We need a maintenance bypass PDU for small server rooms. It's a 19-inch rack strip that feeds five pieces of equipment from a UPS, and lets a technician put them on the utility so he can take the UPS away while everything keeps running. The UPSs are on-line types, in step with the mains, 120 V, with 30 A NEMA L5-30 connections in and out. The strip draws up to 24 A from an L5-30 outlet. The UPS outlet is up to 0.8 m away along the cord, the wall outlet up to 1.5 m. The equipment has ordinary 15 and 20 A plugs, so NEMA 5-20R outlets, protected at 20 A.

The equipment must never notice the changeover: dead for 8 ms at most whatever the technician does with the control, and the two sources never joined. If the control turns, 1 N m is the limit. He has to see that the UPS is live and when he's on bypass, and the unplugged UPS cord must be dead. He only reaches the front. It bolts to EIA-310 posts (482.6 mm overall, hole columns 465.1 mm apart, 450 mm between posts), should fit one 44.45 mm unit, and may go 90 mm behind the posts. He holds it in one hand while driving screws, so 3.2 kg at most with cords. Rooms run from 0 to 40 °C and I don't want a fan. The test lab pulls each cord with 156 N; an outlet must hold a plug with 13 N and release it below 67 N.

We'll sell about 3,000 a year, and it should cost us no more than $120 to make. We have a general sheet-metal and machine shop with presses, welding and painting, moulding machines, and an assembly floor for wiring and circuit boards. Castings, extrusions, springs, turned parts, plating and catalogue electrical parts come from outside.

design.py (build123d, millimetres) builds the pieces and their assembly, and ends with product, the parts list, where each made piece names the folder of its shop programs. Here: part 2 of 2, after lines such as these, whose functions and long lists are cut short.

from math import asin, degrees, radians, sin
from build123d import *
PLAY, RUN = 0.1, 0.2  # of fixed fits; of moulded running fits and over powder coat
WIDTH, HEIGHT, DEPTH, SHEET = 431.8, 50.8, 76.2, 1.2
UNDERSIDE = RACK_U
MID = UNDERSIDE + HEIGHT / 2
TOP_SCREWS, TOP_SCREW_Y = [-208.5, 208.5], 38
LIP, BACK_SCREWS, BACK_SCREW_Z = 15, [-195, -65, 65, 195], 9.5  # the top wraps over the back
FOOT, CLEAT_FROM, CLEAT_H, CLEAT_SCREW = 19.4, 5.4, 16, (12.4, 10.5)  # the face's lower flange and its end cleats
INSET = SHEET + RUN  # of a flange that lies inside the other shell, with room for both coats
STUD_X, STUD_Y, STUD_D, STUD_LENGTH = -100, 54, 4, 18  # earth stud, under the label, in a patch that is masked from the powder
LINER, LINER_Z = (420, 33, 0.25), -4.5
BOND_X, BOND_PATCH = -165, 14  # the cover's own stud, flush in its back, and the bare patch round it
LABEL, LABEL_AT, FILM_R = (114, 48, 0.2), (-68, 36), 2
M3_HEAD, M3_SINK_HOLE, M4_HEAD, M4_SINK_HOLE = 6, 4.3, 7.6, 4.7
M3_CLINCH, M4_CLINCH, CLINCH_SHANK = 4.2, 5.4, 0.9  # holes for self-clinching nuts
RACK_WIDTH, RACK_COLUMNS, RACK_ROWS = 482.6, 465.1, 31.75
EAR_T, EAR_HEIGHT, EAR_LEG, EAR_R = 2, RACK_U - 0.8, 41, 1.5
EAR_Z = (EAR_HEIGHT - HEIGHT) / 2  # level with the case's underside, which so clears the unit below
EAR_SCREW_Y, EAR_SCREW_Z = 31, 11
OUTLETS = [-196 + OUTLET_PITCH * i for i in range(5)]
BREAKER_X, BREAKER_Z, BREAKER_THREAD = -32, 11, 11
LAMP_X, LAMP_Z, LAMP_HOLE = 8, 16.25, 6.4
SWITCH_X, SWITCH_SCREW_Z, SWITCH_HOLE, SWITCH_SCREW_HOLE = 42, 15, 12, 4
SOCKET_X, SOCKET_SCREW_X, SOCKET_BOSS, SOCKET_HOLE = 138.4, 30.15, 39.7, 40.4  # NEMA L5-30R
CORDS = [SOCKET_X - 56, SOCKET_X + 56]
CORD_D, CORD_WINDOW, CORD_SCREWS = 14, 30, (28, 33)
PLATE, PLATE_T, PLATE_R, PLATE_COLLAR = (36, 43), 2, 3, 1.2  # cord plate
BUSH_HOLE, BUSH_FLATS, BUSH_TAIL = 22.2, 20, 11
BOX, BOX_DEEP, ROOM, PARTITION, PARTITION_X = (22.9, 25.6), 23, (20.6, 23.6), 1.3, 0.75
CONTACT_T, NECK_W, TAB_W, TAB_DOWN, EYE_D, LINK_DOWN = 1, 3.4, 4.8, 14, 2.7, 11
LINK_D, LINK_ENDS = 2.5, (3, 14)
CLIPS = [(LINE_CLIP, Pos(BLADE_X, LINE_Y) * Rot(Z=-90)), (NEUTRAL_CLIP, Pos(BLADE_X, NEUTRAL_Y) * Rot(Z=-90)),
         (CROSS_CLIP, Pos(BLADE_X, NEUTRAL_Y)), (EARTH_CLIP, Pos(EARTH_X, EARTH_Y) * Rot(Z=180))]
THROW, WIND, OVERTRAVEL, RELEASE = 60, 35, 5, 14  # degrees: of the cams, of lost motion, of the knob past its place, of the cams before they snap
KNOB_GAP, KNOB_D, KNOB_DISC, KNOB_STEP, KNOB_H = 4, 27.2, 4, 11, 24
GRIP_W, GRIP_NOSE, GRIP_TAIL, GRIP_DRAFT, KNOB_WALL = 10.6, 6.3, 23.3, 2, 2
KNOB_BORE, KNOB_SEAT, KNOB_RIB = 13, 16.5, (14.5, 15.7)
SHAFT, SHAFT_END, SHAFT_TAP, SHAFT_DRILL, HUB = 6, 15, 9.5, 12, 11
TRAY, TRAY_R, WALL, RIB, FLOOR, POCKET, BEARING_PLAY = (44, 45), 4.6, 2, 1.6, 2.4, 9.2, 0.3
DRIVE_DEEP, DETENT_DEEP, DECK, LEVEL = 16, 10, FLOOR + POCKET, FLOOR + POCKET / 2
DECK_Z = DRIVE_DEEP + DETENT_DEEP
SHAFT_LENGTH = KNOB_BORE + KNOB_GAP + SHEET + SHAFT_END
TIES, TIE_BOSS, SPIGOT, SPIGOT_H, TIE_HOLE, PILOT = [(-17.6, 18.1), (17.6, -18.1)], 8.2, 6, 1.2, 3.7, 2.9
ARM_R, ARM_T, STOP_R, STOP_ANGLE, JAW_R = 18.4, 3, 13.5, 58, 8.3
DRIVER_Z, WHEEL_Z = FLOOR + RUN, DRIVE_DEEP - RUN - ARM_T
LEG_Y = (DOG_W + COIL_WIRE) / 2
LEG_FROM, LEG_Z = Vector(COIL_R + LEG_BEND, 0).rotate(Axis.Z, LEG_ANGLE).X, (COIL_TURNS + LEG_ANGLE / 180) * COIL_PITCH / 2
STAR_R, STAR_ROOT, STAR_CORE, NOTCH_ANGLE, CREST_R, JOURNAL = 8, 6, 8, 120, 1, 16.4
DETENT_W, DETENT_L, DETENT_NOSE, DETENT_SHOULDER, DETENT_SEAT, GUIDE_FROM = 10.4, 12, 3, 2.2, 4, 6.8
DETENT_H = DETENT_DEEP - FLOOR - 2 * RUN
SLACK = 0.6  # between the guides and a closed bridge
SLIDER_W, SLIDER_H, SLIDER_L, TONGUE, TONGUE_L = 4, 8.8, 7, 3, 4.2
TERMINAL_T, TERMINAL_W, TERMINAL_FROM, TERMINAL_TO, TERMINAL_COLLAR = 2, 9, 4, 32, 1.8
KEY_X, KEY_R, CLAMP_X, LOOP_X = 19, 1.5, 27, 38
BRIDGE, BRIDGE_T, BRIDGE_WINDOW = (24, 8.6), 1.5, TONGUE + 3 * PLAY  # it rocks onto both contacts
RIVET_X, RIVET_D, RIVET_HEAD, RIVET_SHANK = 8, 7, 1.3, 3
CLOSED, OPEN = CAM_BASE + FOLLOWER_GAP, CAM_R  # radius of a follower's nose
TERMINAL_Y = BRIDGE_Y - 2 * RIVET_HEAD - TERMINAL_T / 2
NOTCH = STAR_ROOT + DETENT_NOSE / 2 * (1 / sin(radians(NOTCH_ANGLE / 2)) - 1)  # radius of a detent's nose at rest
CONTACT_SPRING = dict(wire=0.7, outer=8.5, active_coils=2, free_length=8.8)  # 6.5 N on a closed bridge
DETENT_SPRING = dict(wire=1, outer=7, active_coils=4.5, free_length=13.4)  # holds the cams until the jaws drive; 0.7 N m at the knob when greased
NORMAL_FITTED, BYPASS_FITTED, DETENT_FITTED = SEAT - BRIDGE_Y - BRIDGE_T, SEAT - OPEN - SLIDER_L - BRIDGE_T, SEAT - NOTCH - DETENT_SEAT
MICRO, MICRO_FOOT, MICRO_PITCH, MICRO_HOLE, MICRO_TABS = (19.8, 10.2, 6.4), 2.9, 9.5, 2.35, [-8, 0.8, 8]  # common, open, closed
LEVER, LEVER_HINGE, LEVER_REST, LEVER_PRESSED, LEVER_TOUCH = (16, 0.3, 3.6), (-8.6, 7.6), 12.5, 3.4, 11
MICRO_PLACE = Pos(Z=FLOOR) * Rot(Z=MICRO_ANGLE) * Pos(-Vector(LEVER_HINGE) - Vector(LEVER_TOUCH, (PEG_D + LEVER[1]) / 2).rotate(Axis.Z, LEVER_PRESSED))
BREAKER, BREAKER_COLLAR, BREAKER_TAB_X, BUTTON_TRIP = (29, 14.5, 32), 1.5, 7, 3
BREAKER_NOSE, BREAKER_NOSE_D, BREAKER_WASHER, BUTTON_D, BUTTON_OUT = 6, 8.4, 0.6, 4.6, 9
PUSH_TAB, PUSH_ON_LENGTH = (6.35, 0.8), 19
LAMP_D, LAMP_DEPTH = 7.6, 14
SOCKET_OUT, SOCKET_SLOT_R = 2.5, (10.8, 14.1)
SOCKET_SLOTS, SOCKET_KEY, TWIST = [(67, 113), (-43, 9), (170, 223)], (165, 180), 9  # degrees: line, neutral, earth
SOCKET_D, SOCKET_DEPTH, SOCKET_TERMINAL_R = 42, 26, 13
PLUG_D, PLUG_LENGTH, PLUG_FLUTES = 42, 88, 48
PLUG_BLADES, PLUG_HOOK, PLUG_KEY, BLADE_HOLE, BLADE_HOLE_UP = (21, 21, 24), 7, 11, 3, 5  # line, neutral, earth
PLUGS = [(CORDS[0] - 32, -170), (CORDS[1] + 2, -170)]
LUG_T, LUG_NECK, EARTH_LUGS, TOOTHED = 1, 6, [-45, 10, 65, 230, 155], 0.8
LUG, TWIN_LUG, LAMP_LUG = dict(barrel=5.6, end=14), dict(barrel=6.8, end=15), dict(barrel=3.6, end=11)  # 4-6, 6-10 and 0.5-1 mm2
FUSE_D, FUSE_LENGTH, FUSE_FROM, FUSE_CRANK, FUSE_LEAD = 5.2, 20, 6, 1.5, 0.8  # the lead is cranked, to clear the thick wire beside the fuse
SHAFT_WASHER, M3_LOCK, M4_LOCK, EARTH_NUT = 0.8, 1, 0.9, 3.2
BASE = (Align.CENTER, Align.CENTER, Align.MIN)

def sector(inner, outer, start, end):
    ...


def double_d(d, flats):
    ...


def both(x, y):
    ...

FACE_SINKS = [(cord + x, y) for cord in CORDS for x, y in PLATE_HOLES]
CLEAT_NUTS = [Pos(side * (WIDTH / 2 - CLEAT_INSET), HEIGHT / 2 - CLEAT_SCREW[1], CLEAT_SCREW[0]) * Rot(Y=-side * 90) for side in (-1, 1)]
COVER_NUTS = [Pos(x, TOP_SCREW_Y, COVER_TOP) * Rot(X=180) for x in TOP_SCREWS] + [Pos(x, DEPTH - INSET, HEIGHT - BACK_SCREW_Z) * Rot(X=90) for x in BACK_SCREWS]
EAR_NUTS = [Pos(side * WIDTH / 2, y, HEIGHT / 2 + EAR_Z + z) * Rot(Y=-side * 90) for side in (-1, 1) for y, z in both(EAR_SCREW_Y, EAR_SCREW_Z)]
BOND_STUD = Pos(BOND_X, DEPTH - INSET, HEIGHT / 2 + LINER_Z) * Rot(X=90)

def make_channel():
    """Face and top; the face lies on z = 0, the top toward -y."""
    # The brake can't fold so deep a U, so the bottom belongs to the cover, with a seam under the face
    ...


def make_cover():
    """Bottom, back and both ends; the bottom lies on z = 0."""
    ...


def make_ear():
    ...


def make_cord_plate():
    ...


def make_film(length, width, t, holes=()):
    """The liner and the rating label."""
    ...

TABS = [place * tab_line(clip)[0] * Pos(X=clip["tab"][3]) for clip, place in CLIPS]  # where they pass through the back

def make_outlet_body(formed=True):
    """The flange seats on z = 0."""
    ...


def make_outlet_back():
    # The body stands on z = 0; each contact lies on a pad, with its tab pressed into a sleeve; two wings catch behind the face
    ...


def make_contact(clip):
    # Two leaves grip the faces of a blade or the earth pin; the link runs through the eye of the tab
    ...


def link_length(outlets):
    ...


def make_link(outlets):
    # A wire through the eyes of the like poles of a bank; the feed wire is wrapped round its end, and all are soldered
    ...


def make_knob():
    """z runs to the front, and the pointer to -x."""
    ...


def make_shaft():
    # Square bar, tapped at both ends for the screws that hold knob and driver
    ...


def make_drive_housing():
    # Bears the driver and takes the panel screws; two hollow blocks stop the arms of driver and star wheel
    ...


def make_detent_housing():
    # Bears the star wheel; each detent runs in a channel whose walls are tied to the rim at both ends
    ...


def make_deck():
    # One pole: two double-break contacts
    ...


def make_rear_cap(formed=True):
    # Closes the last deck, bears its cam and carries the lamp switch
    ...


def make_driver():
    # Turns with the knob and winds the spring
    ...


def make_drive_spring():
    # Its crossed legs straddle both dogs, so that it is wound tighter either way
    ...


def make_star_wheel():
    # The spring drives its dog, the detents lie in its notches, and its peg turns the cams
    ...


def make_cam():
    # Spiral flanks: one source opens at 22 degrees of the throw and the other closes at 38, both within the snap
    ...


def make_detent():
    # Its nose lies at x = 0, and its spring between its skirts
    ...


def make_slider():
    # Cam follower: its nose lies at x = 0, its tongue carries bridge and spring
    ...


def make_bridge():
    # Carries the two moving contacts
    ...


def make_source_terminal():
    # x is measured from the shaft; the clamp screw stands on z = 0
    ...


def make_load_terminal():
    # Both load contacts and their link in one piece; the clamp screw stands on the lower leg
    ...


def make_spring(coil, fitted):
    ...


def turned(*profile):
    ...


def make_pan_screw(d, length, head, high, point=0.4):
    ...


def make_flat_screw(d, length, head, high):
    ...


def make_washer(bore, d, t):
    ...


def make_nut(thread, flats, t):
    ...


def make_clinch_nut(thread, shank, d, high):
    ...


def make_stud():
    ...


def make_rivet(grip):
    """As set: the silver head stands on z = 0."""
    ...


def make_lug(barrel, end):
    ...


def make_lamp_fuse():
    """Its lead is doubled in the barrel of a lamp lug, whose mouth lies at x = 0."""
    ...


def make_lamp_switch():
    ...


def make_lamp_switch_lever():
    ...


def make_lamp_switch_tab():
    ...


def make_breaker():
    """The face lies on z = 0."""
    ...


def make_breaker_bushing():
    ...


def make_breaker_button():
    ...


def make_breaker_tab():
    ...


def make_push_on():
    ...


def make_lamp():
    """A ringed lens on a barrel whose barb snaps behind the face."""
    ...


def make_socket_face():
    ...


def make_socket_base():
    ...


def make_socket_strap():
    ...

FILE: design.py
def make_socket_terminal():
    return turned((0, 0), (5, 0), (5, 1.5), (2.4, 1.5), (2.4, 4), (4.5, 4), (4.5, 6), (3, 7), (0, 7))


def make_bushing():
    """Strain relief; its head seats on z = 0."""
    with BuildPart() as bushing:
        add(turned((0, 0), (0, -BUSH_TAIL), (BUSH_HOLE / 2 - 0.9, -BUSH_TAIL), (BUSH_HOLE / 2 + 0.5, -PLATE_T - RUN),
                   (BUSH_HOLE / 2 - PLAY, -PLATE_T - RUN), (BUSH_HOLE / 2 - PLAY, 0)))
        Box(BUSH_FLATS - 2 * PLAY, 2 * BUSH_HOLE, 2 * BUSH_TAIL, mode=Mode.INTERSECT)
        extrude(double_d(24.5, 22.5), 7.5)
        fillet(bushing.edges().group_by(Axis.Z)[-1], 1.5)
        Hole(CORD_D / 2)
        with Locations((-CORD_D / 2, 0, -PLATE_T)):
            Box(5, 0.8 * CORD_D, 4)  # ridge that kinks the cord
        with Locations(*[(-CORD_D / 2, y, 2) for y in (-5, 5)]):
            Box(CORD_D, 0.6, 6, align=BASE, mode=Mode.SUBTRACT)  # seams of its key
    return bushing.part


def make_plug():
    """L5-30P; its face lies on z = 0."""
    r = PLUG_D / 2
    with BuildPart() as plug:
        add(turned((0, 0), (r - 1, 0), (r, 1), (r, 36), (16, 42), (16, 50), (r - 1, 55), (r - 1, 69), (12, 76), (12, 80),
                   (13.5, 81), (13.5, 85), (9, PLUG_LENGTH), (0, PLUG_LENGTH)))
        with Locations((0, 0, 19)), PolarLocations(r, PLUG_FLUTES):
            Box(0.9, 0.9, 18, rotation=(0, 0, 45), mode=Mode.SUBTRACT)
        with Locations(Rot(Z=sum(SOCKET_SLOTS[1]) / 2) * Pos(r - 2, 0, 29) * Rot(Y=45)):
            Box(4.5, 4, 4.5)  # nub for the thumb
    return plug.part


def make_plug_blades():
    """Each blade has a hook that locks behind the receptacle's face; the earth blade has a key, and is longer."""
    inner, outer = SOCKET_SLOT_R[0] + 0.8, SOCKET_SLOT_R[1] - 0.8
    with BuildPart() as blades:
        for (start, end), length in zip(SOCKET_SLOTS, PLUG_BLADES):
            extrude(sector(inner, outer, start + 3 + TWIST, end - 3), -PLUG_HOOK)
            extrude(Pos(Z=-PLUG_HOOK) * sector(inner, outer, start + 3, end - 3), PLUG_HOOK - length)
            chamfer(blades.faces().filter_by_position(Axis.Z, -length, -length).sort_by_distance(Vector(outer, 0).rotate(Axis.Z, start))[0].edges(), 0.5)
            with Locations(Rot(Z=(start + end) / 2) * Pos(outer, 0, BLADE_HOLE_UP - length) * Rot(Y=90)):
                Cylinder(BLADE_HOLE / 2, 2 * SOCKET_OUT, mode=Mode.SUBTRACT)
        extrude(Pos(Z=-PLUG_HOOK) * sector(inner - 2, outer, SOCKET_SLOTS[2][0] + 3, SOCKET_KEY[1] - 2), -PLUG_KEY)
    return blades.part


def front(x, z=0, out=0):
    """On the face, z toward the user."""
    return Pos(x, -out, MID + z) * Rot(X=90)


def rear(x, z=0, deep=0):
    """On the face, z into the case."""
    return Pos(x, deep, MID + z) * Rot(X=-90)


if __name__ == "__main__":
    switch = rear(SWITCH_X, deep=SHEET)
    rotor = switch * Rot(Z=-THROW / 2)
    knob = front(SWITCH_X, out=KNOB_GAP) * Rot(Z=THROW / 2)
    decks = [switch * Pos(Z=DECK_Z + i * DECK) for i in (0, 1)]  # line, neutral
    cap = switch * Pos(Z=DECK_Z + 2 * DECK)
    micro = cap * MICRO_PLACE
    micro_tabs = [micro * Pos(x, -MICRO_FOOT, MICRO[2] / 2) * Rot(X=90) * Rot(Z=90) for x in MICRO_TABS]
    coil = rotor * Pos(Z=(DRIVER_Z + ARM_T + WHEEL_Z) / 2)
    sliders = [deck * Pos(Z=LEVEL) * Rot(Z=angle) * Pos(X=nose) for deck in decks for angle, nose in ((90, CLOSED), (-90, OPEN))]  # normal, bypass
    detents = [switch * Pos(Z=DECK_Z - RUN - DETENT_H / 2) * Rot(Z=angle) * Pos(X=NOTCH) for angle in (90, -90)]
    shoulders = [place * Pos(X=x) * Rot(Y=90) * Rot(Z=90) for places, x in ((sliders, SLIDER_L), (detents, DETENT_SEAT)) for place in places]
    sources = [deck * Pos(0, side * (TERMINAL_Y + TERMINAL_T / 2), LEVEL) * Rot(X=side * 90) for deck in decks for side in (1, -1)]
    loads = [deck * Pos(-LOOP_X, 0, LEVEL) * Rot(Y=90) * Rot(Z=90) for deck in decks]
    clamps = [source * Pos(X=CLAMP_X) * Rot(X=180) for source in sources] + [source * Pos(X=-CLAMP_X) * Rot(Y=180) for source in sources[::2]]
    switch_lugs = [clamp * Pos(Z=LUG_T) * Rot(X=180) for clamp in clamps[:4]]  # back to back with the lamps' lugs
    lamp_lugs = [clamp * Pos(Z=LUG_T) for clamp in clamps[:4]]
    lamp_fuses = [lug * Pos(LAMP_LUG["end"], 0, LAMP_LUG["barrel"] / 2 + PLAY) * Rot(X=90) for lug in lamp_lugs[:2]]  # in the line leads
    clamp_tops = [place * Pos(Z=LUG_T) for place in lamp_lugs + clamps[4:]]
    outlets = [front(x) for x in OUTLETS]

    backs = [outlet * Pos(Z=-BOX_DEEP) for outlet in outlets]
    lines, neutrals, crosses, earths = [[back * place * Pos(Z=clip["pad"]) for back in backs] for clip, place in CLIPS]
    links = [back * Pos(TABS[n].position) * Pos(-LINK_ENDS[0], 0, -LINK_DOWN) * Rot(Y=90) for back in (backs[0], backs[3]) for n in (0, 2, 3)]  # line, neutral, earth
    breakers = [front(x, z) for x, z in both(BREAKER_X, BREAKER_Z)]
    tabs = [breaker * Pos(side * BREAKER_TAB_X, 0, -SHEET - BREAKER_COLLAR - BREAKER[2]) * Rot(X=180) for breaker in breakers for side in (-1, 1)]
    socket_terminals = [front(SOCKET_X) * Rot(Z=sum(slot) / 2) * Pos(SOCKET_TERMINAL_R, 0, -SOCKET_DEPTH) * Rot(X=180) for slot in SOCKET_SLOTS]
    ears = [rear(side * WIDTH / 2, EAR_Z) * Rot(Z=90 - side * 90) for side in (-1, 1)]
    stud = Pos(STUD_X, STUD_Y, UNDERSIDE + HEIGHT) * Rot(X=180)
    tier = stud * Pos(Z=SHEET + TOOTHED + LUG_T + EARTH_NUT)  # the utility's earth lies under a nut of its own, the others above it
    cover = Pos(Z=UNDERSIDE)
    bond = cover * BOND_STUD
    *earth_lugs, outlet_lug = [seat * Rot(Z=angle) for seat, angle in zip([stud * Pos(Z=SHEET + TOOTHED)] + [tier * Pos(Z=i * LUG_T) for i in range(4)], EARTH_LUGS)]
    earth_lugs += [bond * Pos(Z=SHEET + TOOTHED) * Rot(Z=180)]
    twin_lugs = clamps[4:] + [outlet_lug]
    last_washers = [tier * Pos(Z=4 * LUG_T), bond * Pos(Z=SHEET + TOOTHED + LUG_T)]
    m3_nuts, m4_nuts = [rear(0) * place for place in CLEAT_NUTS] + [cover * place for place in COVER_NUTS], [cover * place for place in EAR_NUTS]
    shaft_screws = [knob * Pos(Z=KNOB_SEAT), rotor * Pos(Z=SHAFT_END + SHAFT_WASHER)]
    plugs = [Pos(x, y - PLUG_LENGTH, PLUG_D / 2) * Rot(X=-90) for x, y in PLUGS]

    m3_flat, m4_flat = make_flat_screw(3, 6, M3_HEAD, 1.1), make_flat_screw(4, 8, M4_HEAD, 1.7)
    m3_pan, clamp_screw, body, back = make_pan_screw(3, 10, 5.6, 2.4), make_pan_screw(4, 8, 8, 3.1), make_outlet_body(), make_outlet_back()
    line, neutral, cross, earth = [make_contact(clip) for clip, _ in CLIPS]
    deck, cam, slider, bridge, source, load = make_deck(), make_cam(), make_slider(), make_bridge(), make_source_terminal(), make_load_terminal()

    assembly = Compound(children=[
        rear(0) * make_channel(),  # Channel-1
        cover * make_cover(),  # Cover-1
        *[place * Pos(Z=SHEET) * make_clinch_nut(3, M3_CLINCH, 6.3, 1.5) for place in m3_nuts],  # Cover nut
        *[place * Pos(Z=SHEET) * make_clinch_nut(4, M4_CLINCH, 7.9, 2) for place in m4_nuts],  # Ear nut
        *[place * make_ear() for place in ears],  # Ear
        *[place * Pos(EAR_T, y, z) * Rot(Y=90) * m4_flat for place in ears for z, y in both(EAR_SCREW_Y, EAR_SCREW_Z)],  # Ear screw
        *[Pos(x, TOP_SCREW_Y, UNDERSIDE + HEIGHT) * m3_flat for x in TOP_SCREWS],  # Cover screw

        *[rear(x, HEIGHT / 2 - BACK_SCREW_Z, DEPTH) * m3_flat for x in BACK_SCREWS],  # Cover screw
        *[Pos(side * WIDTH / 2, *CLEAT_SCREW) * Pos(Z=UNDERSIDE) * Rot(Y=side * 90) * m3_flat for side in (-1, 1)],  # Cover screw
        front(0, LINER_Z, INSET + SHEET - DEPTH) * make_film(*LINER, [BOND_X]),  # Liner-1
        Pos(*LABEL_AT, UNDERSIDE + HEIGHT) * make_film(*LABEL),  # Label-1
        *[place * body for place in outlets],  # Outlet body
        *[place * back for place in backs],  # Outlet back
        *[place * line for place in lines],  # Line contact
        *[place * neutral for place in neutrals],  # Neutral contact
        *[place * cross for place in crosses],  # Cross contact
        *[place * earth for place in earths],  # Earth contact
        *[place * make_link(3) for place in links[:3]],  # Long link
        *[place * make_link(2) for place in links[3:]],  # Short link
        knob * make_knob(),  # Knob-1
        *[place * Pos(Z=M3_LOCK) * m3_pan for place in shaft_screws],  # Shaft screw
        *[place * make_washer(3.1, 5.6, M3_LOCK) for place in shaft_screws],  # Shaft lock washer
        rotor * Pos(Z=SHAFT_END) * make_washer(3.2, 9, SHAFT_WASHER),  # Shaft washer-1
        rotor * Pos(Z=SHAFT_END - SHAFT_LENGTH) * make_shaft(),  # Shaft-1
        rotor * make_driver(),  # Driver-1
        coil * make_drive_spring(),  # Drive spring-1
        rotor * make_star_wheel(),  # Star wheel-1
        *[rotor * Pos(Z=DECK_Z + i * DECK - RUN) * cam for i in (0, 1)],  # Cam
        switch * make_drive_housing(),  # Drive housing-1
        switch * Pos(Z=DRIVE_DEEP) * make_detent_housing(),  # Detent housing-1
        *[place * deck for place in decks],  # Deck
        cap * make_rear_cap(),  # Rear cap-1
        micro * make_lamp_switch(),  # Lamp switch-1
        micro * make_lamp_switch_lever(),  # Lamp switch lever-1
        *[place * make_lamp_switch_tab() for place in micro_tabs],  # Lamp switch tab
        *[cap * Pos(x, y, FLOOR) * make_pan_screw(3.5, 50, 6.6, 2.9, 2.8) for x, y in TIES],  # Tie screw
        *[front(x, z) * make_pan_screw(3.5, 12, 6.6, 2.9, 2.8) for x, z in both(SWITCH_X, SWITCH_SCREW_Z)],  # Switch screw
        *[place * slider for place in sliders],  # Slider
        *[place * make_detent() for place in detents],  # Detent
        *[place * bridge for place in shoulders[:4]],  # Bridge
        *[place * source for place in sources],  # Source terminal
        *[place * load for place in loads],  # Load terminal
        *[place * Pos(X=x) * Rot(X=180) * make_rivet(BRIDGE_T) for place in shoulders[:4] for x in (-RIVET_X, RIVET_X)],  # Moving contact
        *[place * Pos(X=x) * Rot(X=180) * make_rivet(TERMINAL_T) for place in sources for x in (-RIVET_X, RIVET_X)],  # Fixed contact
        *[place * make_lug(**LUG) for place in switch_lugs],  # Switch lug
        *[place * make_lug(**LAMP_LUG) for place in lamp_lugs],  # Lamp lug
        *[place * make_lamp_fuse() for place in lamp_fuses],  # Lamp fuse
        *[place * make_lug(**TWIN_LUG) for place in twin_lugs],  # Twin lug
        *[place * make_washer(4.1, 7.6, M4_LOCK) for place in clamp_tops],  # Clamp washer
        *[place * Pos(Z=M4_LOCK) * clamp_screw for place in clamp_tops],  # Clamp screw
        *[place * Pos(Z=BRIDGE_T) * make_spring(CONTACT_SPRING, NORMAL_FITTED) for place in shoulders[0:4:2]],  # Normal spring
        *[place * Pos(Z=BRIDGE_T) * make_spring(CONTACT_SPRING, BYPASS_FITTED) for place in shoulders[1:4:2]],  # Bypass spring
        *[place * make_spring(DETENT_SPRING, DETENT_FITTED) for place in shoulders[4:]],  # Detent spring
        *[place * make_breaker() for place in breakers],  # Breaker
        *[place * make_breaker_bushing() for place in breakers],  # Breaker bushing
        *[place * make_breaker_button() for place in breakers],  # Breaker button
        *[place * make_breaker_tab() for place in tabs],  # Breaker tab
        *[place * make_washer(11.2, 16.3, BREAKER_WASHER) for place in breakers],  # Breaker washer
        *[place * Pos(Z=BREAKER_WASHER) * make_nut(BREAKER_THREAD, 14, 3) for place in breakers],  # Breaker nut
        *[place * make_push_on() for place in tabs],  # Push-on terminal
        front(LAMP_X, -LAMP_Z) * make_lamp(),  # Green lamp-1
        front(LAMP_X, LAMP_Z) * make_lamp(),  # Red lamp-1
        front(SOCKET_X) * make_socket_face(),  # Receptacle face-1
        front(SOCKET_X) * make_socket_base(),  # Receptacle base-1
        front(SOCKET_X) * make_socket_strap(),  # Receptacle strap-1
        *[place * make_socket_terminal() for place in socket_terminals],  # Receptacle terminal
        *[front(SOCKET_X + side * SOCKET_SCREW_X) * make_pan_screw(3.5, 6.4, 6.6, 2.3) for side in (-1, 1)],  # Receptacle screw
        *[rear(x, deep=SHEET) * make_cord_plate() for x in CORDS],  # Cord plate
        *[front(x, z) * m3_flat for x, z in FACE_SINKS],  # Plate screw
        *[front(x, out=-SHEET) * make_bushing() for x in CORDS],  # Strain relief
        plugs[0] * make_plug(),  # UPS plug-1
        plugs[1] * make_plug(),  # Utility plug-1
        plugs[0] * make_plug_blades(),  # UPS plug blades-1
        plugs[1] * make_plug_blades(),  # Utility plug blades-1
        *[place * make_stud() for place in (stud, bond)],  # Earth stud
        *[place * make_washer(4.3, 8, TOOTHED) for place in (stud * Pos(Z=SHEET), bond * Pos(Z=SHEET), *last_washers)],  # Toothed washer
        *[place * make_lug(**LUG) for place in earth_lugs],  # Earth lug
        *[place * make_nut(STUD_D, 7, EARTH_NUT) for place in (tier * Pos(Z=-EARTH_NUT), *[washer * Pos(Z=TOOTHED) for washer in last_washers])],  # Earth nut
    ])

    def point(place, x=0, y=0, z=0):
        return list((place * Pos(x, y, z)).position)

    def way(place, x=0, y=0, z=1):
        return list(Vector(point(place, x, y, z)) - place.position)

    def copies(name, *numbers):
        return [f"{name}-{n}" for n in numbers]

    def made(folder, material, finish, **more):
        return dict(folder=folder, material=material, finish=finish, **more)

    def bought(name, material, finish, grams, *threads, **more):
        return dict(bought=name, material=material, finish=finish, grams=grams, threads=list(threads), **more)

    def thread(male, d, pitch, start, end, x=0):
        return {"male": male, "d": d, "pitch": pitch, "from": [x, 0, start], "to": [x, 0, end]}

    def put(copies, side=(0, 1, 0), travel=80):
        return {"put": copies, "from": list(side), "travel": travel}

    # Harness: a wire runs between two ends, each a point and the way that the wire leaves it
    def end(place, at=(0, 0, 0), leaves=(0, 0, 1)):
        return point(place, *at), way(place, *leaves)

    def wire(d, colour, start, finish, *over):
        spots = [start[0], *[[x, y, MID + z] for x, y, z in over], finish[0]]
        ways = [start[1], *[list((Vector(b) - Vector(a)).normalized()) for a, b in zip(spots, spots[2:])], [-v for v in finish[1]]]
        return {"d": d, "finish": f"{colour} plastic", "through": [["case", spot, heading] for spot, heading in zip(spots, ways)]}

    def lug_ends(places, barrel, end):
        return [(point(place, end - 2, 0, barrel / 2), way(place, 1, 0, 0)) for place in places]

    # Lugs are crimped, links, lamp switch and the fuses' wires are soldered, barrels and fuses are sleeved, and the sleeves and ties are not drawn
    AWG10, AWG12, AWG18 = 4.2, 3.4, 2
    ups, utility = [[end(rear(x, deep=SHEET + BUSH_TAIL) * Rot(Z=angle), (3.4, 0, 0)) for angle in (90, -30, 210)] for x in CORDS]  # line, neutral, earth
    normal_line, bypass_line, normal_neutral, bypass_neutral = lug_ends(switch_lugs, **LUG)
    green_neutral, red_neutral = lug_ends(lamp_lugs[2:], **LAMP_LUG)
    green_line, red_line = [end(place, (FUSE_FROM + FUSE_LENGTH, FUSE_CRANK, 0), (1, 0, 0)) for place in lamp_fuses]
    load_line, load_neutral, outlet_earth = lug_ends(twin_lugs, **TWIN_LUG)
    bonds = lug_ends(earth_lugs, **LUG)
    common, closed_in_bypass = [end(tab, (0, 0, 5.5)) for tab in micro_tabs[:2]]
    socket_line, socket_neutral, socket_earth = [end(terminal, (3, 0, 2.8), (1, 0, 2)) for terminal in socket_terminals]
    feeds = [end(link, (LINK_D / 4, 0, link_length(outlets) - LINK_D), (1, 0, 0)) for link, outlets in zip(links, (3, 3, 3, 2, 2, 2))]
    lower_out, lower_in, upper_out, upper_in = [end(tab, (0, 0, PUSH_ON_LENGTH)) for tab in tabs]
    green, red = [[end(rear(x, z, LAMP_DEPTH), (side, 0, 0)) for side in (-1, 1)] for x, z in both(LAMP_X, LAMP_Z)]
    # Each bank has its breaker; the total and the UPS's receptacle rely on the 30 A breaker of the supply
    harness = [
        wire(AWG10, "black", utility[0], socket_line, (186, 36, 2), (156, 44, 12)),
        wire(AWG10, "white", utility[1], socket_neutral, (192, 38, -4), (166, 42, -6)),
        wire(AWG10, "green", utility[2], bonds[0], (194, 30, 8), (184, 53, 10), (140, 64, 17), (65, 66, 20), (-10, 68, 20), (-65, 67, 20)),
        wire(AWG10, "black", socket_line, bypass_line, (126, 40, 17), (108, 35, 8)),
        wire(AWG10, "white", socket_neutral, bypass_neutral, (144, 46, -2), (118, 46, 7), (100, 46, 9)),
        wire(AWG10, "green", socket_earth, bonds[1], (114, 48, -4), (96, 62, 2), (60, 67, 11), (10, 66, 14), (-20, 61, 19), (-60, 53, 20)),
        wire(AWG10, "black", ups[0], normal_line, (88, 22, -5), (100, 27, -8), (95, 34, -9)),
        wire(AWG10, "white", ups[1], normal_neutral, (93, 22, 1), (106, 34, -2), (99, 45, -8)),
        wire(AWG10, "green", ups[2], bonds[2], (86, 23, 2), (90, 44, 0), (81, 59, 3), (45, 62, 8), (8, 62, 13), (-12, 54, 18), (-52, 41, 19), (-82, 33, 18)),
        wire(AWG10, "green", bonds[3], bonds[4], (-124, 68, 15), (-150, 52, 16), (-185, 46, 12), (-203, 58, 2), (-195, 69, -4)),  # slack, to lay the cover aside
        wire(AWG12, "black", load_line, lower_in, (-8, 36, -16), (-12, 50, -17), (-16, 62, -13)),
        wire(AWG12, "black", load_line, upper_in, (-7, 35, -11), (-10, 41, 2), (-12, 54, 10), (-18, 63, 11)),
        wire(AWG12, "black", lower_out, feeds[0], (-52, 63, -8), (-95, 63, -2), (-122, 56, 3), (-130, 44, 7)),
        wire(AWG12, "black", upper_out, feeds[3], (-48, 62, 11), (-64, 54, 9), (-69, 43, 8)),
        wire(AWG12, "white", load_neutral, feeds[1], (-6, 51, -16), (-12, 67, -19), (-60, 62, -18), (-124, 52, -9), (-134, 42, -4)),
        wire(AWG12, "white", load_neutral, feeds[4], (-5, 49, -9), (-14, 52, -1), (-46, 49, 0), (-70, 44, -2)),
        wire(AWG12, "green", outlet_earth, feeds[2], (-121, 45, 8), (-122, 45, -4)),
        wire(AWG12, "green", outlet_earth, feeds[5], (-118, 49, 7), (-110, 47, -7), (-80, 47, -12), (-62, 43, -10)),
        wire(AWG18, "black", green[0], green_line, (8, 22, -20), (8, 34, -21.5), (9, 54, -21.5), (24, 60, -21), (76, 58, -21), (102, 50, -20), (112, 40, -16.5)),
        wire(AWG18, "white", green[1], green_neutral, (10, 21, -20), (11, 34, -21.5), (11.5, 53, -21), (16, 58, -18), (26, 62, -18), (78, 59, -17), (87, 50, -15)),
        wire(AWG18, "black", red_line, common, (112, 40, 15.5), (104, 52, 13), (86, 60, -4), (60, 62, -9), (22, 64, -10), (14, 59, -10)),
        wire(AWG18, "black", closed_in_bypass, red[0], (13, 56, 1), (8, 56, 13), (7, 53, 21.5), (7, 34, 21.5), (7, 22, 20)),
        wire(AWG18, "white", red[1], red_neutral, (10, 22, 20), (10, 34, 21.5), (11, 52, 22), (24, 57, 22), (76, 57, 22), (87, 50, 16)),
    ]
    # The cords are 1.0 and 1.83 m long but drawn short, their mass counts with the plugs, and they go in with their bushings, not last
    cords = [{"d": CORD_D, "finish": "black rubber", "through": [["case", point(rear(x, deep=SHEET + BUSH_TAIL)), [0, -1, 0]], ["case", point(front(x, out=12)), [0, -1, 0]],
              ["case", point(plug, z=PLUG_LENGTH), [0, -1, 0]]]} for x, plug in zip(CORDS, plugs)]

    contacts = ["normal line", "bypass line", "normal neutral", "bypass neutral"]
    slides = contacts + ["lower detent", "upper detent"]
    noses = copies("Slider", 1, 2, 3, 4) + copies("Detent", 1, 2)

    springs = ["Normal spring-1", "Bypass spring-1", "Normal spring-2", "Bypass spring-2", "Detent spring-1", "Detent spring-2"]
    spring_ends = [(BRIDGE_T, BRIDGE_T + fitted) for fitted in (NORMAL_FITTED, BYPASS_FITTED) * 2] + [(0, DETENT_FITTED)] * 2
    travels = [[0, OPEN - CLOSED], [CLOSED - OPEN, 0]] * 2 + [[0, STAR_R - NOTCH]] * 2
    fixed_contacts = [copies("Fixed contact", 2 * n, 2 * n - 1) for n in (1, 2, 3, 4)]  # on the source terminal, on the load terminal
    moving_contacts = [copies("Moving contact", 2 * n - 1, 2 * n) for n in (1, 2, 3, 4)]
    outlet_contacts = [[f"{name} contact-{n}" for name in ("Line", "Neutral", "Cross", "Earth")] for n in range(1, 6)]
    lamp_switch = ["Lamp switch-1", "Lamp switch lever-1", *copies("Lamp switch tab", 1, 2, 3)]
    clamp_lugs = [[f"Switch lug-{n}", f"Lamp lug-{n}"] for n in (1, 2, 3, 4)] + [["Twin lug-1"], ["Twin lug-2"]]
    MICRO_UNIT = "subminiature microswitch with lever, 20 x 10, 5 A 250 V, solder"
    BREAKER_UNIT, SOCKET_UNIT = "push-to-reset thermal circuit breaker 20 A 125 V", "NEMA L5-30R locking receptacle 30 A 125 V"
    UPS_CORD, UTILITY_CORD = [f"mains plug NEMA L5-30P 30 A 125 V on {metres} m of cord SJT 10/3" for metres in (1.0, 1.83)]

    def deck_steps(n):
        pair = (2 * n - 1, 2 * n)
        steps = [put([f"Deck-{n}"]), put([f"Cam-{n}"])]
        for k in pair:
            steps += [{"group": f"source {k}", "steps": [{"put": [f"Source terminal-{k}"]}, put(fixed_contacts[k - 1][:1], way(sources[k - 1], z=-1), 10)]}, put([f"@source {k}"])]
        steps += [{"group": f"load {n}", "steps": [{"put": [f"Load terminal-{n}"]}, *[put(fixed_contacts[k - 1][1:], way(sources[k - 1], z=-1), 10) for k in pair]]}, put([f"@load {n}"])]
        for k in pair:
            outward = way(shoulders[k - 1])
            steps += [{"group": contacts[k - 1], "steps": [{"put": [f"Bridge-{k}"]}, put(moving_contacts[k - 1], -Vector(outward), 10), put([f"Slider-{k}"], -Vector(outward), 15), put([springs[k - 1]], outward, 15)]},
                      put([f"@{contacts[k - 1]}"])]
        return steps

    def wired(*numbers):
        steps = []
        for n in numbers:
            lugs = clamp_lugs[n - 1]
            if n < 3:  # a line lead's fuse is crimped into its lug before the lug is screwed down
                steps += [{"group": f"lamp lead {n}", "steps": [{"put": [f"Lamp lug-{n}"]}, put([f"Lamp fuse-{n}"], way(lamp_fuses[n - 1], 1, 0, 0), 15)]}]
                lugs = [f"Switch lug-{n}", f"@lamp lead {n}"]
            steps += [put([copy], way(clamps[n - 1]), 15) for copy in (*lugs, f"Clamp washer-{n}", f"Clamp screw-{n}")]
        return steps

    def swung_in(copies, *first):
        """From behind, under the channel's lip."""
        return {"put": copies, "path": [*first, [0, 30, 0], [0, 0, -LIP], [0, DEPTH, 0]]}

    def changeover(start, finish):
        """The knob winds the spring, and its jaws push the detents out; the cams snap over, and the knob follows."""
        side = (finish - start) / THROW
        return [{"move": {"wind": side * WIND}, "seconds": 0.7}, {"move": {"select": start + side * RELEASE}, "seconds": 0.25},
                {"move": {"select": finish, "wind": side * (WIND + RELEASE - THROW)}, "seconds": 0.1}, {"move": {"wind": 0}, "seconds": 0.35}]

    order = [{"put": ["Channel-1"]}, put(["Earth stud-1"], (0, 0, 1), 20), *[put([f"Cover nut-{n}"], way(place), 10) for n, place in enumerate(m3_nuts[:2], 1)]]
    for n in (1, 2):
        order += [{"group": f"cord anchor {n}", "steps": [{"put": [f"Cord plate-{n}"]}, put([f"Strain relief-{n}"], (0, -1, 0))]},
                  swung_in([f"@cord anchor {n}"], [-1, 0, 0]), put(copies("Plate screw", *range(4 * n - 3, 4 * n + 1)), (0, -1, 0))]
    # The two bypass terminals face the top, and are wired on the bench; the other four are screwed from below
    order += [{"group": "switch", "steps": [
                  {"put": ["Drive housing-1"]},
                  {"group": "driver", "steps": [{"put": ["Shaft-1"]}, put(["Shaft washer-1"]), put(["Shaft lock washer-2"]), put(["Shaft screw-2"]), put(["Driver-1"], (0, -1, 0))]},
                  put(["@driver"]), put(["Drive spring-1"]), put(["Star wheel-1"]), put(["Detent housing-1"]),
                  *[step for n in (4, 5) for step in ({"group": slides[n], "steps": [{"put": [noses[n]]}, put([springs[n]], way(shoulders[n]), 15)]}, put([f"@{slides[n]}"]))],
                  *deck_steps(1), *deck_steps(2), {"group": "cap", "steps": [{"put": ["Rear cap-1"]}, put(lamp_switch)]}, put(["@cap"]), put(copies("Tie screw", 1, 2)), *wired(2, 4)]},
              {"put": ["@switch"], "path": [[0, KNOB_BORE + KNOB_GAP + SHEET + SLACK, 0], [0, 0, -LIP], [0, DEPTH, 0]]}, put(copies("Switch screw", 1, 2), (0, -1, 0)),
              swung_in(["Receptacle face-1", "Receptacle base-1", "Receptacle strap-1", *copies("Receptacle terminal", 1, 2, 3)]), put(copies("Receptacle screw", 1, 2), (0, -1, 0)), *wired(1, 3, 5, 6)]

    for n, inside in enumerate(outlet_contacts, 1):
        order += [{"group": f"outlet {n}", "steps": [{"put": [f"Outlet back-{n}"]}, put(inside[2:], (0, -1, 0)), put(inside[:2], (0, -1, 0)), put([f"Outlet body-{n}"], (0, -1, 0))]},
                  put([f"@outlet {n}"], (0, -1, 0))]
    order += [put(copies("Long link", 1, 2, 3), (-1, 0, 0), 100), {"put": copies("Short link", 1, 2, 3), "path": [[link_length(2), 0, 0], [0, DEPTH, 0]]}]
    for n in (2, 1):
        order += [swung_in([f"Breaker-{n}", f"Breaker bushing-{n}", f"Breaker button-{n}", *copies("Breaker tab", 2 * n - 1, 2 * n)]),
                  put([f"Breaker washer-{n}"], (0, -1, 0)), put([f"Breaker nut-{n}"], (0, -1, 0))]
    order += [put(["Green lamp-1", "Red lamp-1"], (0, -1, 0)),
              *[{"put": [copy], "path": [[0, 0, -HEIGHT]]} for copy in
                ["Toothed washer-1", "Earth lug-1", "Earth nut-1", *copies("Earth lug", 2, 3, 4), "Twin lug-3", "Toothed washer-3", "Earth nut-2"]],
              {"put": copies("Push-on terminal", 1, 2, 3, 4), "path": [[0, 10, 0], [0, 0, -HEIGHT]]},
              *[put([copy], (0, -1, 0)) for copy in ("Knob-1", "Shaft lock washer-1", "Shaft screw-1")],
              {"group": "cover", "steps": [{"put": ["Cover-1"]}, *[put([f"Cover nut-{n}"], way(place), 10) for n, place in enumerate(m3_nuts[2:], 3)],
                                           *[put([f"Ear nut-{n}"], way(place), 10) for n, place in enumerate(m4_nuts, 1)], put(["Earth stud-2"], travel=20),
                                           *[put([copy], (0, -1, 0)) for copy in ("Liner-1", "Toothed washer-2", "Earth lug-5", "Toothed washer-4", "Earth nut-3")]]},
              {"put": ["@cover"], "path": [[0, 0, -LIP - 4], [0, DEPTH, 0]]},
              put(copies("Cover screw", 1, 2), (0, 0, 1)), put(copies("Cover screw", 3, 4, 5, 6)), put(["Label-1"], (0, 0, 1)),
              *[put(parts, (side, 0, 0)) for n, side in ((1, -1), (2, 1)) for parts in ([f"Cover screw-{6 + n}"], [f"Ear-{n}"], copies("Ear screw", 2 * n - 1, 2 * n))],
              *[put([f"{name}-1", f"{name} blades-1"], (0, -1, 0)) for name in ("UPS plug", "Utility plug")]]

    product = {
        "name": "1U maintenance bypass PDU, 120 V 30 A",
        "yearly": 3000,
        "pieces": {
            "Channel": made("channel", "steel DC01", "#303238 paint"),
            "Cover": made("cover", "steel DC01", "#303238 paint"),
            "Ear": made("ear", "steel DC01", "#303238 paint"),
            "Cord plate": made("cord_plate", "steel DC01", "#202124 paint"),
            "Liner": made("liner", "PC V0", "white plastic"),
            "Label": made("label", "PET", "#4a4a52 plastic"),
            "Outlet body": made("outlet_body", "PA6 V0", "#3a3c42 plastic", set=True),
            "Outlet back": made("outlet_back", "PA6-GF30 V0", "black plastic"),
            **{f"{name} contact": made(f"{name.lower()}_contact", "brass C260", "tin") for name in ("Line", "Neutral", "Cross", "Earth")},
            "Long link": made("long_link", "copper", "tin"),
            "Short link": made("short_link", "copper", "tin"),
            "Knob": made("knob", "PA6 V0", "#3a3c42 plastic"),
            "Shaft": made("shaft", "mild steel S235", "zinc steel"),
            "Driver": made("driver", "PA6-GF30 V0", "black plastic"),
            "Drive spring": made("drive_spring", "spring steel", "blackened steel"),
            "Star wheel": made("star_wheel", "PA6-GF30 V0", "light grey plastic"),
            "Detent": made("detent", "PBT-GF30 V0 with PTFE", "black plastic"),
            "Drive housing": made("drive_housing", "PA6-GF30 V0", "black plastic"),
            "Cam": made("cam", "PA6 V0", "white plastic"),
            "Detent housing": made("detent_housing", "PA6-GF30 V0", "black plastic"),
            "Deck": made("deck", "PA6-GF30 V0", "light grey plastic"),
            "Rear cap": made("rear_cap", "PA6-GF30 V0", "light grey plastic", set=True),
            "Slider": made("slider", "PBT-GF30 V0 with PTFE", "black plastic"),
            "Bridge": made("bridge", "copper", "silver"),
            "Source terminal": made("source_terminal", "brass C260", "tin"),
            "Load terminal": made("load_terminal", "brass C260", "tin"),
            "Normal spring": made("normal_spring", "spring steel", "blackened steel"),
            "Bypass spring": made("bypass_spring", "spring steel", "blackened steel"),
            "Detent spring": made("detent_spring", "spring steel", "blackened steel"),
            **{name: bought("silver contact rivet 7 x 1.3, shank 3, 32 A", "silver-nickel on copper", "silver", 0.6, set=True) for name in ("Moving contact", "Fixed contact")},
            "Clamp screw": {"bought": "ISO7045 M4x8"},
            "Clamp washer": bought("spring lock washer M4, DIN 127 B, 4.1 x 7.6 x 0.9", "zinc steel", "zinc steel", 0.2),
            "Shaft lock washer": bought("spring lock washer M3, DIN 7980, square section, 3.1 x 5.6 x 1", "zinc steel", "zinc steel", 0.1),
            "Cover nut": {"bought": "CLINCH M3"},
            "Ear nut": {"bought": "CLINCH M4"},
            "Shaft screw": {"bought": "ISO7045 M3x10", "finish": "blackened steel"},
            "Shaft washer": bought("large or penny washer ISO7093 M3, 9 x 0.8, zinc steel", "mild steel", "zinc steel", 0.35),
            "Lamp switch": bought(MICRO_UNIT, "pbt", "black plastic", 1.3),
            "Lamp switch lever": bought(MICRO_UNIT, "stainless steel 301", "stainless steel", 0.15),
            "Lamp switch tab": bought(MICRO_UNIT, "brass", "silver", 0.1),
            "Tie screw": {"bought": "TAPPING 3.5x50"},
            "Switch screw": {"bought": "TAPPING 3.5x12", "finish": "zinc steel"},
            **{name: bought("countersunk screw M3 x 6, cross recess, undercut head", "steel", "blackened steel", 0.4, thread(True, 3, 0.5, -1.1, -6)) for name in ("Cover screw", "Plate screw")},
            "Ear screw": bought("countersunk screw M4 x 8, cross recess, undercut head", "steel", "blackened steel", 0.9, thread(True, 4, 0.7, -1.7, -8)),
            "Breaker": bought(BREAKER_UNIT, "bakelite", "black plastic", 14),
            "Breaker bushing": bought(BREAKER_UNIT, "brass", "nickel", 2.4, thread(True, BREAKER_THREAD, 1, BREAKER_NOSE - 0.5, -SHEET)),
            "Breaker button": bought(BREAKER_UNIT, "pa6", "white plastic", 0.3),
            "Breaker tab": bought(BREAKER_UNIT, "brass", "tin", 0.4),
            "Breaker washer": bought("washer 11.2 x 16.3 x 0.6", "brass", "nickel", 0.5),
            "Breaker nut": bought("thin panel nut M11x1, hexagon 14, 3 thick", "brass", "nickel", 1.8, thread(False, BREAKER_THREAD, 1, 0, 3)),
            "Push-on terminal": bought("insulated push-on crimp terminal 6.35 x 0.8", "brass in nylon", "yellow plastic", 1.5),
            **{f"{colour.title()} lamp": bought(f"snap-in LED indicator lamp 120 V 0.3 W, {colour}, with resistor and diode", "pc", f"{tint} plastic", 1.5)
               for colour, tint in (("green", "#3fd83f"), ("red", "#e8302c"))},
            "Receptacle face": bought(SOCKET_UNIT, "pa6", "#45484c plastic", 7),
            "Receptacle base": bought(SOCKET_UNIT, "pbt-gf30", "#0a0a0a plastic", 48),
            "Receptacle strap": bought(SOCKET_UNIT, "brass", "brass", 6, *[thread(False, 3.5, 0.794, -SHEET, -2 * SHEET, side * SOCKET_SCREW_X) for side in (-1, 1)]),
            "Receptacle terminal": bought(SOCKET_UNIT, "brass", "brass", 3),
            "Receptacle screw": bought("pan head screw 6-32 x 1/4, cross recess", "steel", "blackened steel", 0.9, thread(True, 3.5, 0.794, 0, -6.4)),
            "Strain relief": bought("strain relief bushing, hole 22.2 x 20, round cord 14", "pa6", "black plastic", 5),
            "UPS plug": bought(UPS_CORD, "pvc", "black rubber", 400),
            "UPS plug blades": bought(UPS_CORD, "brass", "brass", 9),
            "Utility plug": bought(UTILITY_CORD, "pvc", "black rubber", 650),
            "Utility plug blades": bought(UTILITY_CORD, "brass", "brass", 9),
            "Earth stud": {"bought": "STUD M4x18"},
            "Toothed washer": bought("toothed lock washer DIN 6798 A M4", "spring steel", "zinc steel", 0.2),
            **{name: bought("crimp ring lug DIN 46234, M4, 4-6 mm2", "copper, tinned", "tin", 1.4) for name in ("Earth lug", "Switch lug")},
            "Twin lug": bought("crimp ring lug, narrow tongue, M4, 6-10 mm2", "copper, tinned", "tin", 2.2),
            "Lamp lug": bought("crimp ring lug DIN 46234, M4, 0.5-1 mm2", "copper, tinned", "tin", 0.6),
            "Lamp fuse": bought("ceramic fuse 1 A 250 V, 5 x 20, high breaking capacity, with wire ends", "ceramic", "white plastic", 1.5),
            "Earth nut": {"bought": "ISO4032 M4"},
        },
        "bodies": {"case": ["Channel-1"],
                   "rotor": ["Star wheel-1", "Cam-1", "Cam-2"], "lever": ["Lamp switch lever-1"],
                   "knob": ["Knob-1", "Shaft-1", "Driver-1", "Shaft screw-1", "Shaft screw-2", "Shaft washer-1", *copies("Shaft lock washer", 1, 2)],
                   **{name: [noses[n]] + ([f"Bridge-{n + 1}", *moving_contacts[n]] if name in contacts else []) for n, name in enumerate(slides)},
                   "lower reset": ["Breaker button-1"], "upper reset": ["Breaker button-2"]},
        # Studs and nuts are self-clinching: the sheet flows into a knurl and groove that are not drawn
        "joins": [["Earth stud-1", "Channel-1", "press"], ["Earth stud-2", "Cover-1", "press"], ["Liner-1", "Cover-1", "glue"], ["Label-1", "Channel-1", "glue"],
                  *[[f"Cover nut-{n}", "Channel-1" if n < 3 else "Cover-1", "press"] for n in range(1, 9)], *[[nut, "Cover-1", "press"] for nut in copies("Ear nut", 1, 2, 3, 4)],
                  ["Green lamp-1", "Channel-1", "snap"], ["Red lamp-1", "Channel-1", "snap"],
                  *[[f"Strain relief-{n}", f"Cord plate-{n}", "snap"] for n in (1, 2)],
                  ["Rear cap-1", "Lamp switch-1", "stake"],
                  *[[f"Lamp fuse-{n}", f"Lamp lug-{n}", "press"] for n in (1, 2)],  # crimped
                  *[join for n in range(1, 6) for join in ([f"Outlet body-{n}", f"Outlet back-{n}", "stake"], [f"Outlet back-{n}", "Channel-1", "snap"])],
                  *[[contact, other, how] for n, inside in enumerate(outlet_contacts, 1) for pole, contact in zip((1, 2, 2, 3), inside)
                    for other, how in ((f"Outlet back-{n}", "press"), (f"{'Long' if n < 4 else 'Short'} link-{pole}", "solder"))],
                  *[[rivet, f"Bridge-{n}", "stake"] for n, pair in enumerate(moving_contacts, 1) for rivet in pair],
                  *[[rivet, terminal, "stake"] for n, pair in enumerate(fixed_contacts, 1) for rivet, terminal in zip(pair, (f"Source terminal-{n}", f"Load terminal-{(n + 1) // 2}"))],
                  # A push-on terminal grips its tab by rolled springs and a dimple
                  *[[f"Push-on terminal-{n}", f"Breaker tab-{n}", "press"] for n in (1, 2, 3, 4)]],
        "joints": [{"name": "select", "type": "hinge", "on": "case", "moves": "rotor", "at": point(switch), "axis": [0, 1, 0], "range": [0, THROW], "holds_by": ["Detent-1", "Star wheel-1"]},
                   {"name": "wind", "type": "hinge", "on": "rotor", "moves": "knob", "at": point(switch), "axis": [0, 1, 0], "range": [-WIND, WIND], "after": {"select": THROW / 2}},
                   {"name": "lever", "type": "hinge", "on": "case", "moves": "lever", "at": point(micro, *LEVER_HINGE, MICRO[2] / 2), "axis": [0, -1, 0], "range": [0, LEVER_REST - 2]},
                   *[{"name": name, "type": "slide", "on": "case", "moves": name, "at": point(place), "axis": way(place), "range": travel} for name, place, travel in zip(slides, shoulders, travels)],
                   *[{"name": name, "type": "slide", "on": "case", "moves": name, "at": point(place), "axis": [0, -1, 0], "range": [0, BUTTON_TRIP], "holds_by": [f"Breaker button-{n}", f"Breaker-{n}"]}
                     for n, (name, place) in enumerate(zip(("lower reset", "upper reset"), breakers), 1)]],
        "stops": [*[{"joint": "select", "at": at, "between": ["Star wheel-1", "Drive housing-1"]} for at in (0, THROW)],
                  *[{"joint": "wind", "at": at, "between": ["Driver-1", "Star wheel-1"]} for at in (-WIND, WIND)]],
        "followers": [{"joint": name, "between": pair, "toward": -1} for name, *pair in
                      zip(slides + ["lever"], noses + ["Lamp switch lever-1"], copies("Cam", 1, 1, 2, 2) + copies("Star wheel", 1, 1) + ["Cam-2"])],
        "springs": [{"copy": "Drive spring-1", "from": ["rotor", point(coil, ARM_R, -LEG_Y, -LEG_Z)], "to": ["knob", point(coil, ARM_R, LEG_Y, LEG_Z)], "window": True},
                    *[{"copy": spring, "from": [name, point(place, z=start)], "to": ["case", point(place, z=finish)]} for spring, name, place, (start, finish) in zip(springs, slides, shoulders, spring_ends)]],
        "cables": cords + harness,
        "order": order,
        "show": [{"light": True, "seconds": 0.8}, *changeover(0, THROW), {"move": {"upper reset": BUTTON_TRIP}, "seconds": 0.7},
                 {"move": {"upper reset": 0}, "seconds": 0.9}, *changeover(THROW, 0), {"light": True, "seconds": 0.8}],
        "stands": False,
        "mounted": ["Ear-1", "Ear-2"],
        "spec": {"volts": 120, "watts": 2880, "ip": 20, "grams": 2900, "size": [RACK_WIDTH, None, None],  # the watts pass through; about 8 stay as heat
                 "work": [{"drive": "select", "by": "hand", "out": "normal line", "travel": OPEN - CLOSED, "newtons": 12}],
                 # The ears are 1U, the body is taller
                 "mates": [["Ear-1", "rack 19 1U"], ["Outlet body-1", "NEMA 5-20R"], ["Receptacle face-1", "NEMA L5-30R"], ["Utility plug blades-1", "NEMA L5-30P"]],
                 "swap": {"pull": [0, -1, 0], "grip": "Ear-1", "tools": True},
                 "amps": {"Bridge-1": 30, "Source terminal-1": 30, "Load terminal-1": 30, "Long link-1": 20, "Short link-1": 20},
                 "live": {copy: 120 for copy in [*copies("Bridge", 1, 2), *copies("Source terminal", 1, 2), "Load terminal-1", *copies("Switch lug", 1, 2), *copies("Clamp screw", 1, 2, 5),
                                                 "Twin lug-1", *copies("Lamp lug", 1, 2), *copies("Lamp fuse", 1, 2), *copies("Lamp switch tab", 1, 2, 3),
                                                 "Receptacle terminal-1", *copies("Breaker tab", 1, 2, 3, 4), "Long link-1", "Short link-1", *[inside[0] for inside in outlet_contacts]]},
                 "loads": [{"on": "Strain relief-1", "newtons": 156, "way": [0, -1, 0]}, {"on": "Outlet body-3", "newtons": 67, "way": [0, -1, 0]}, {"joint": "select", "newton_metres": 1},
                           {"on": "Knob-1", "newtons": 150, "way": way(knob, 0, 1, 0), "at": point(knob, 20, -GRIP_W / 2, KNOB_H / 2)}]},  # a hand's full 3 N m against the stop
    }
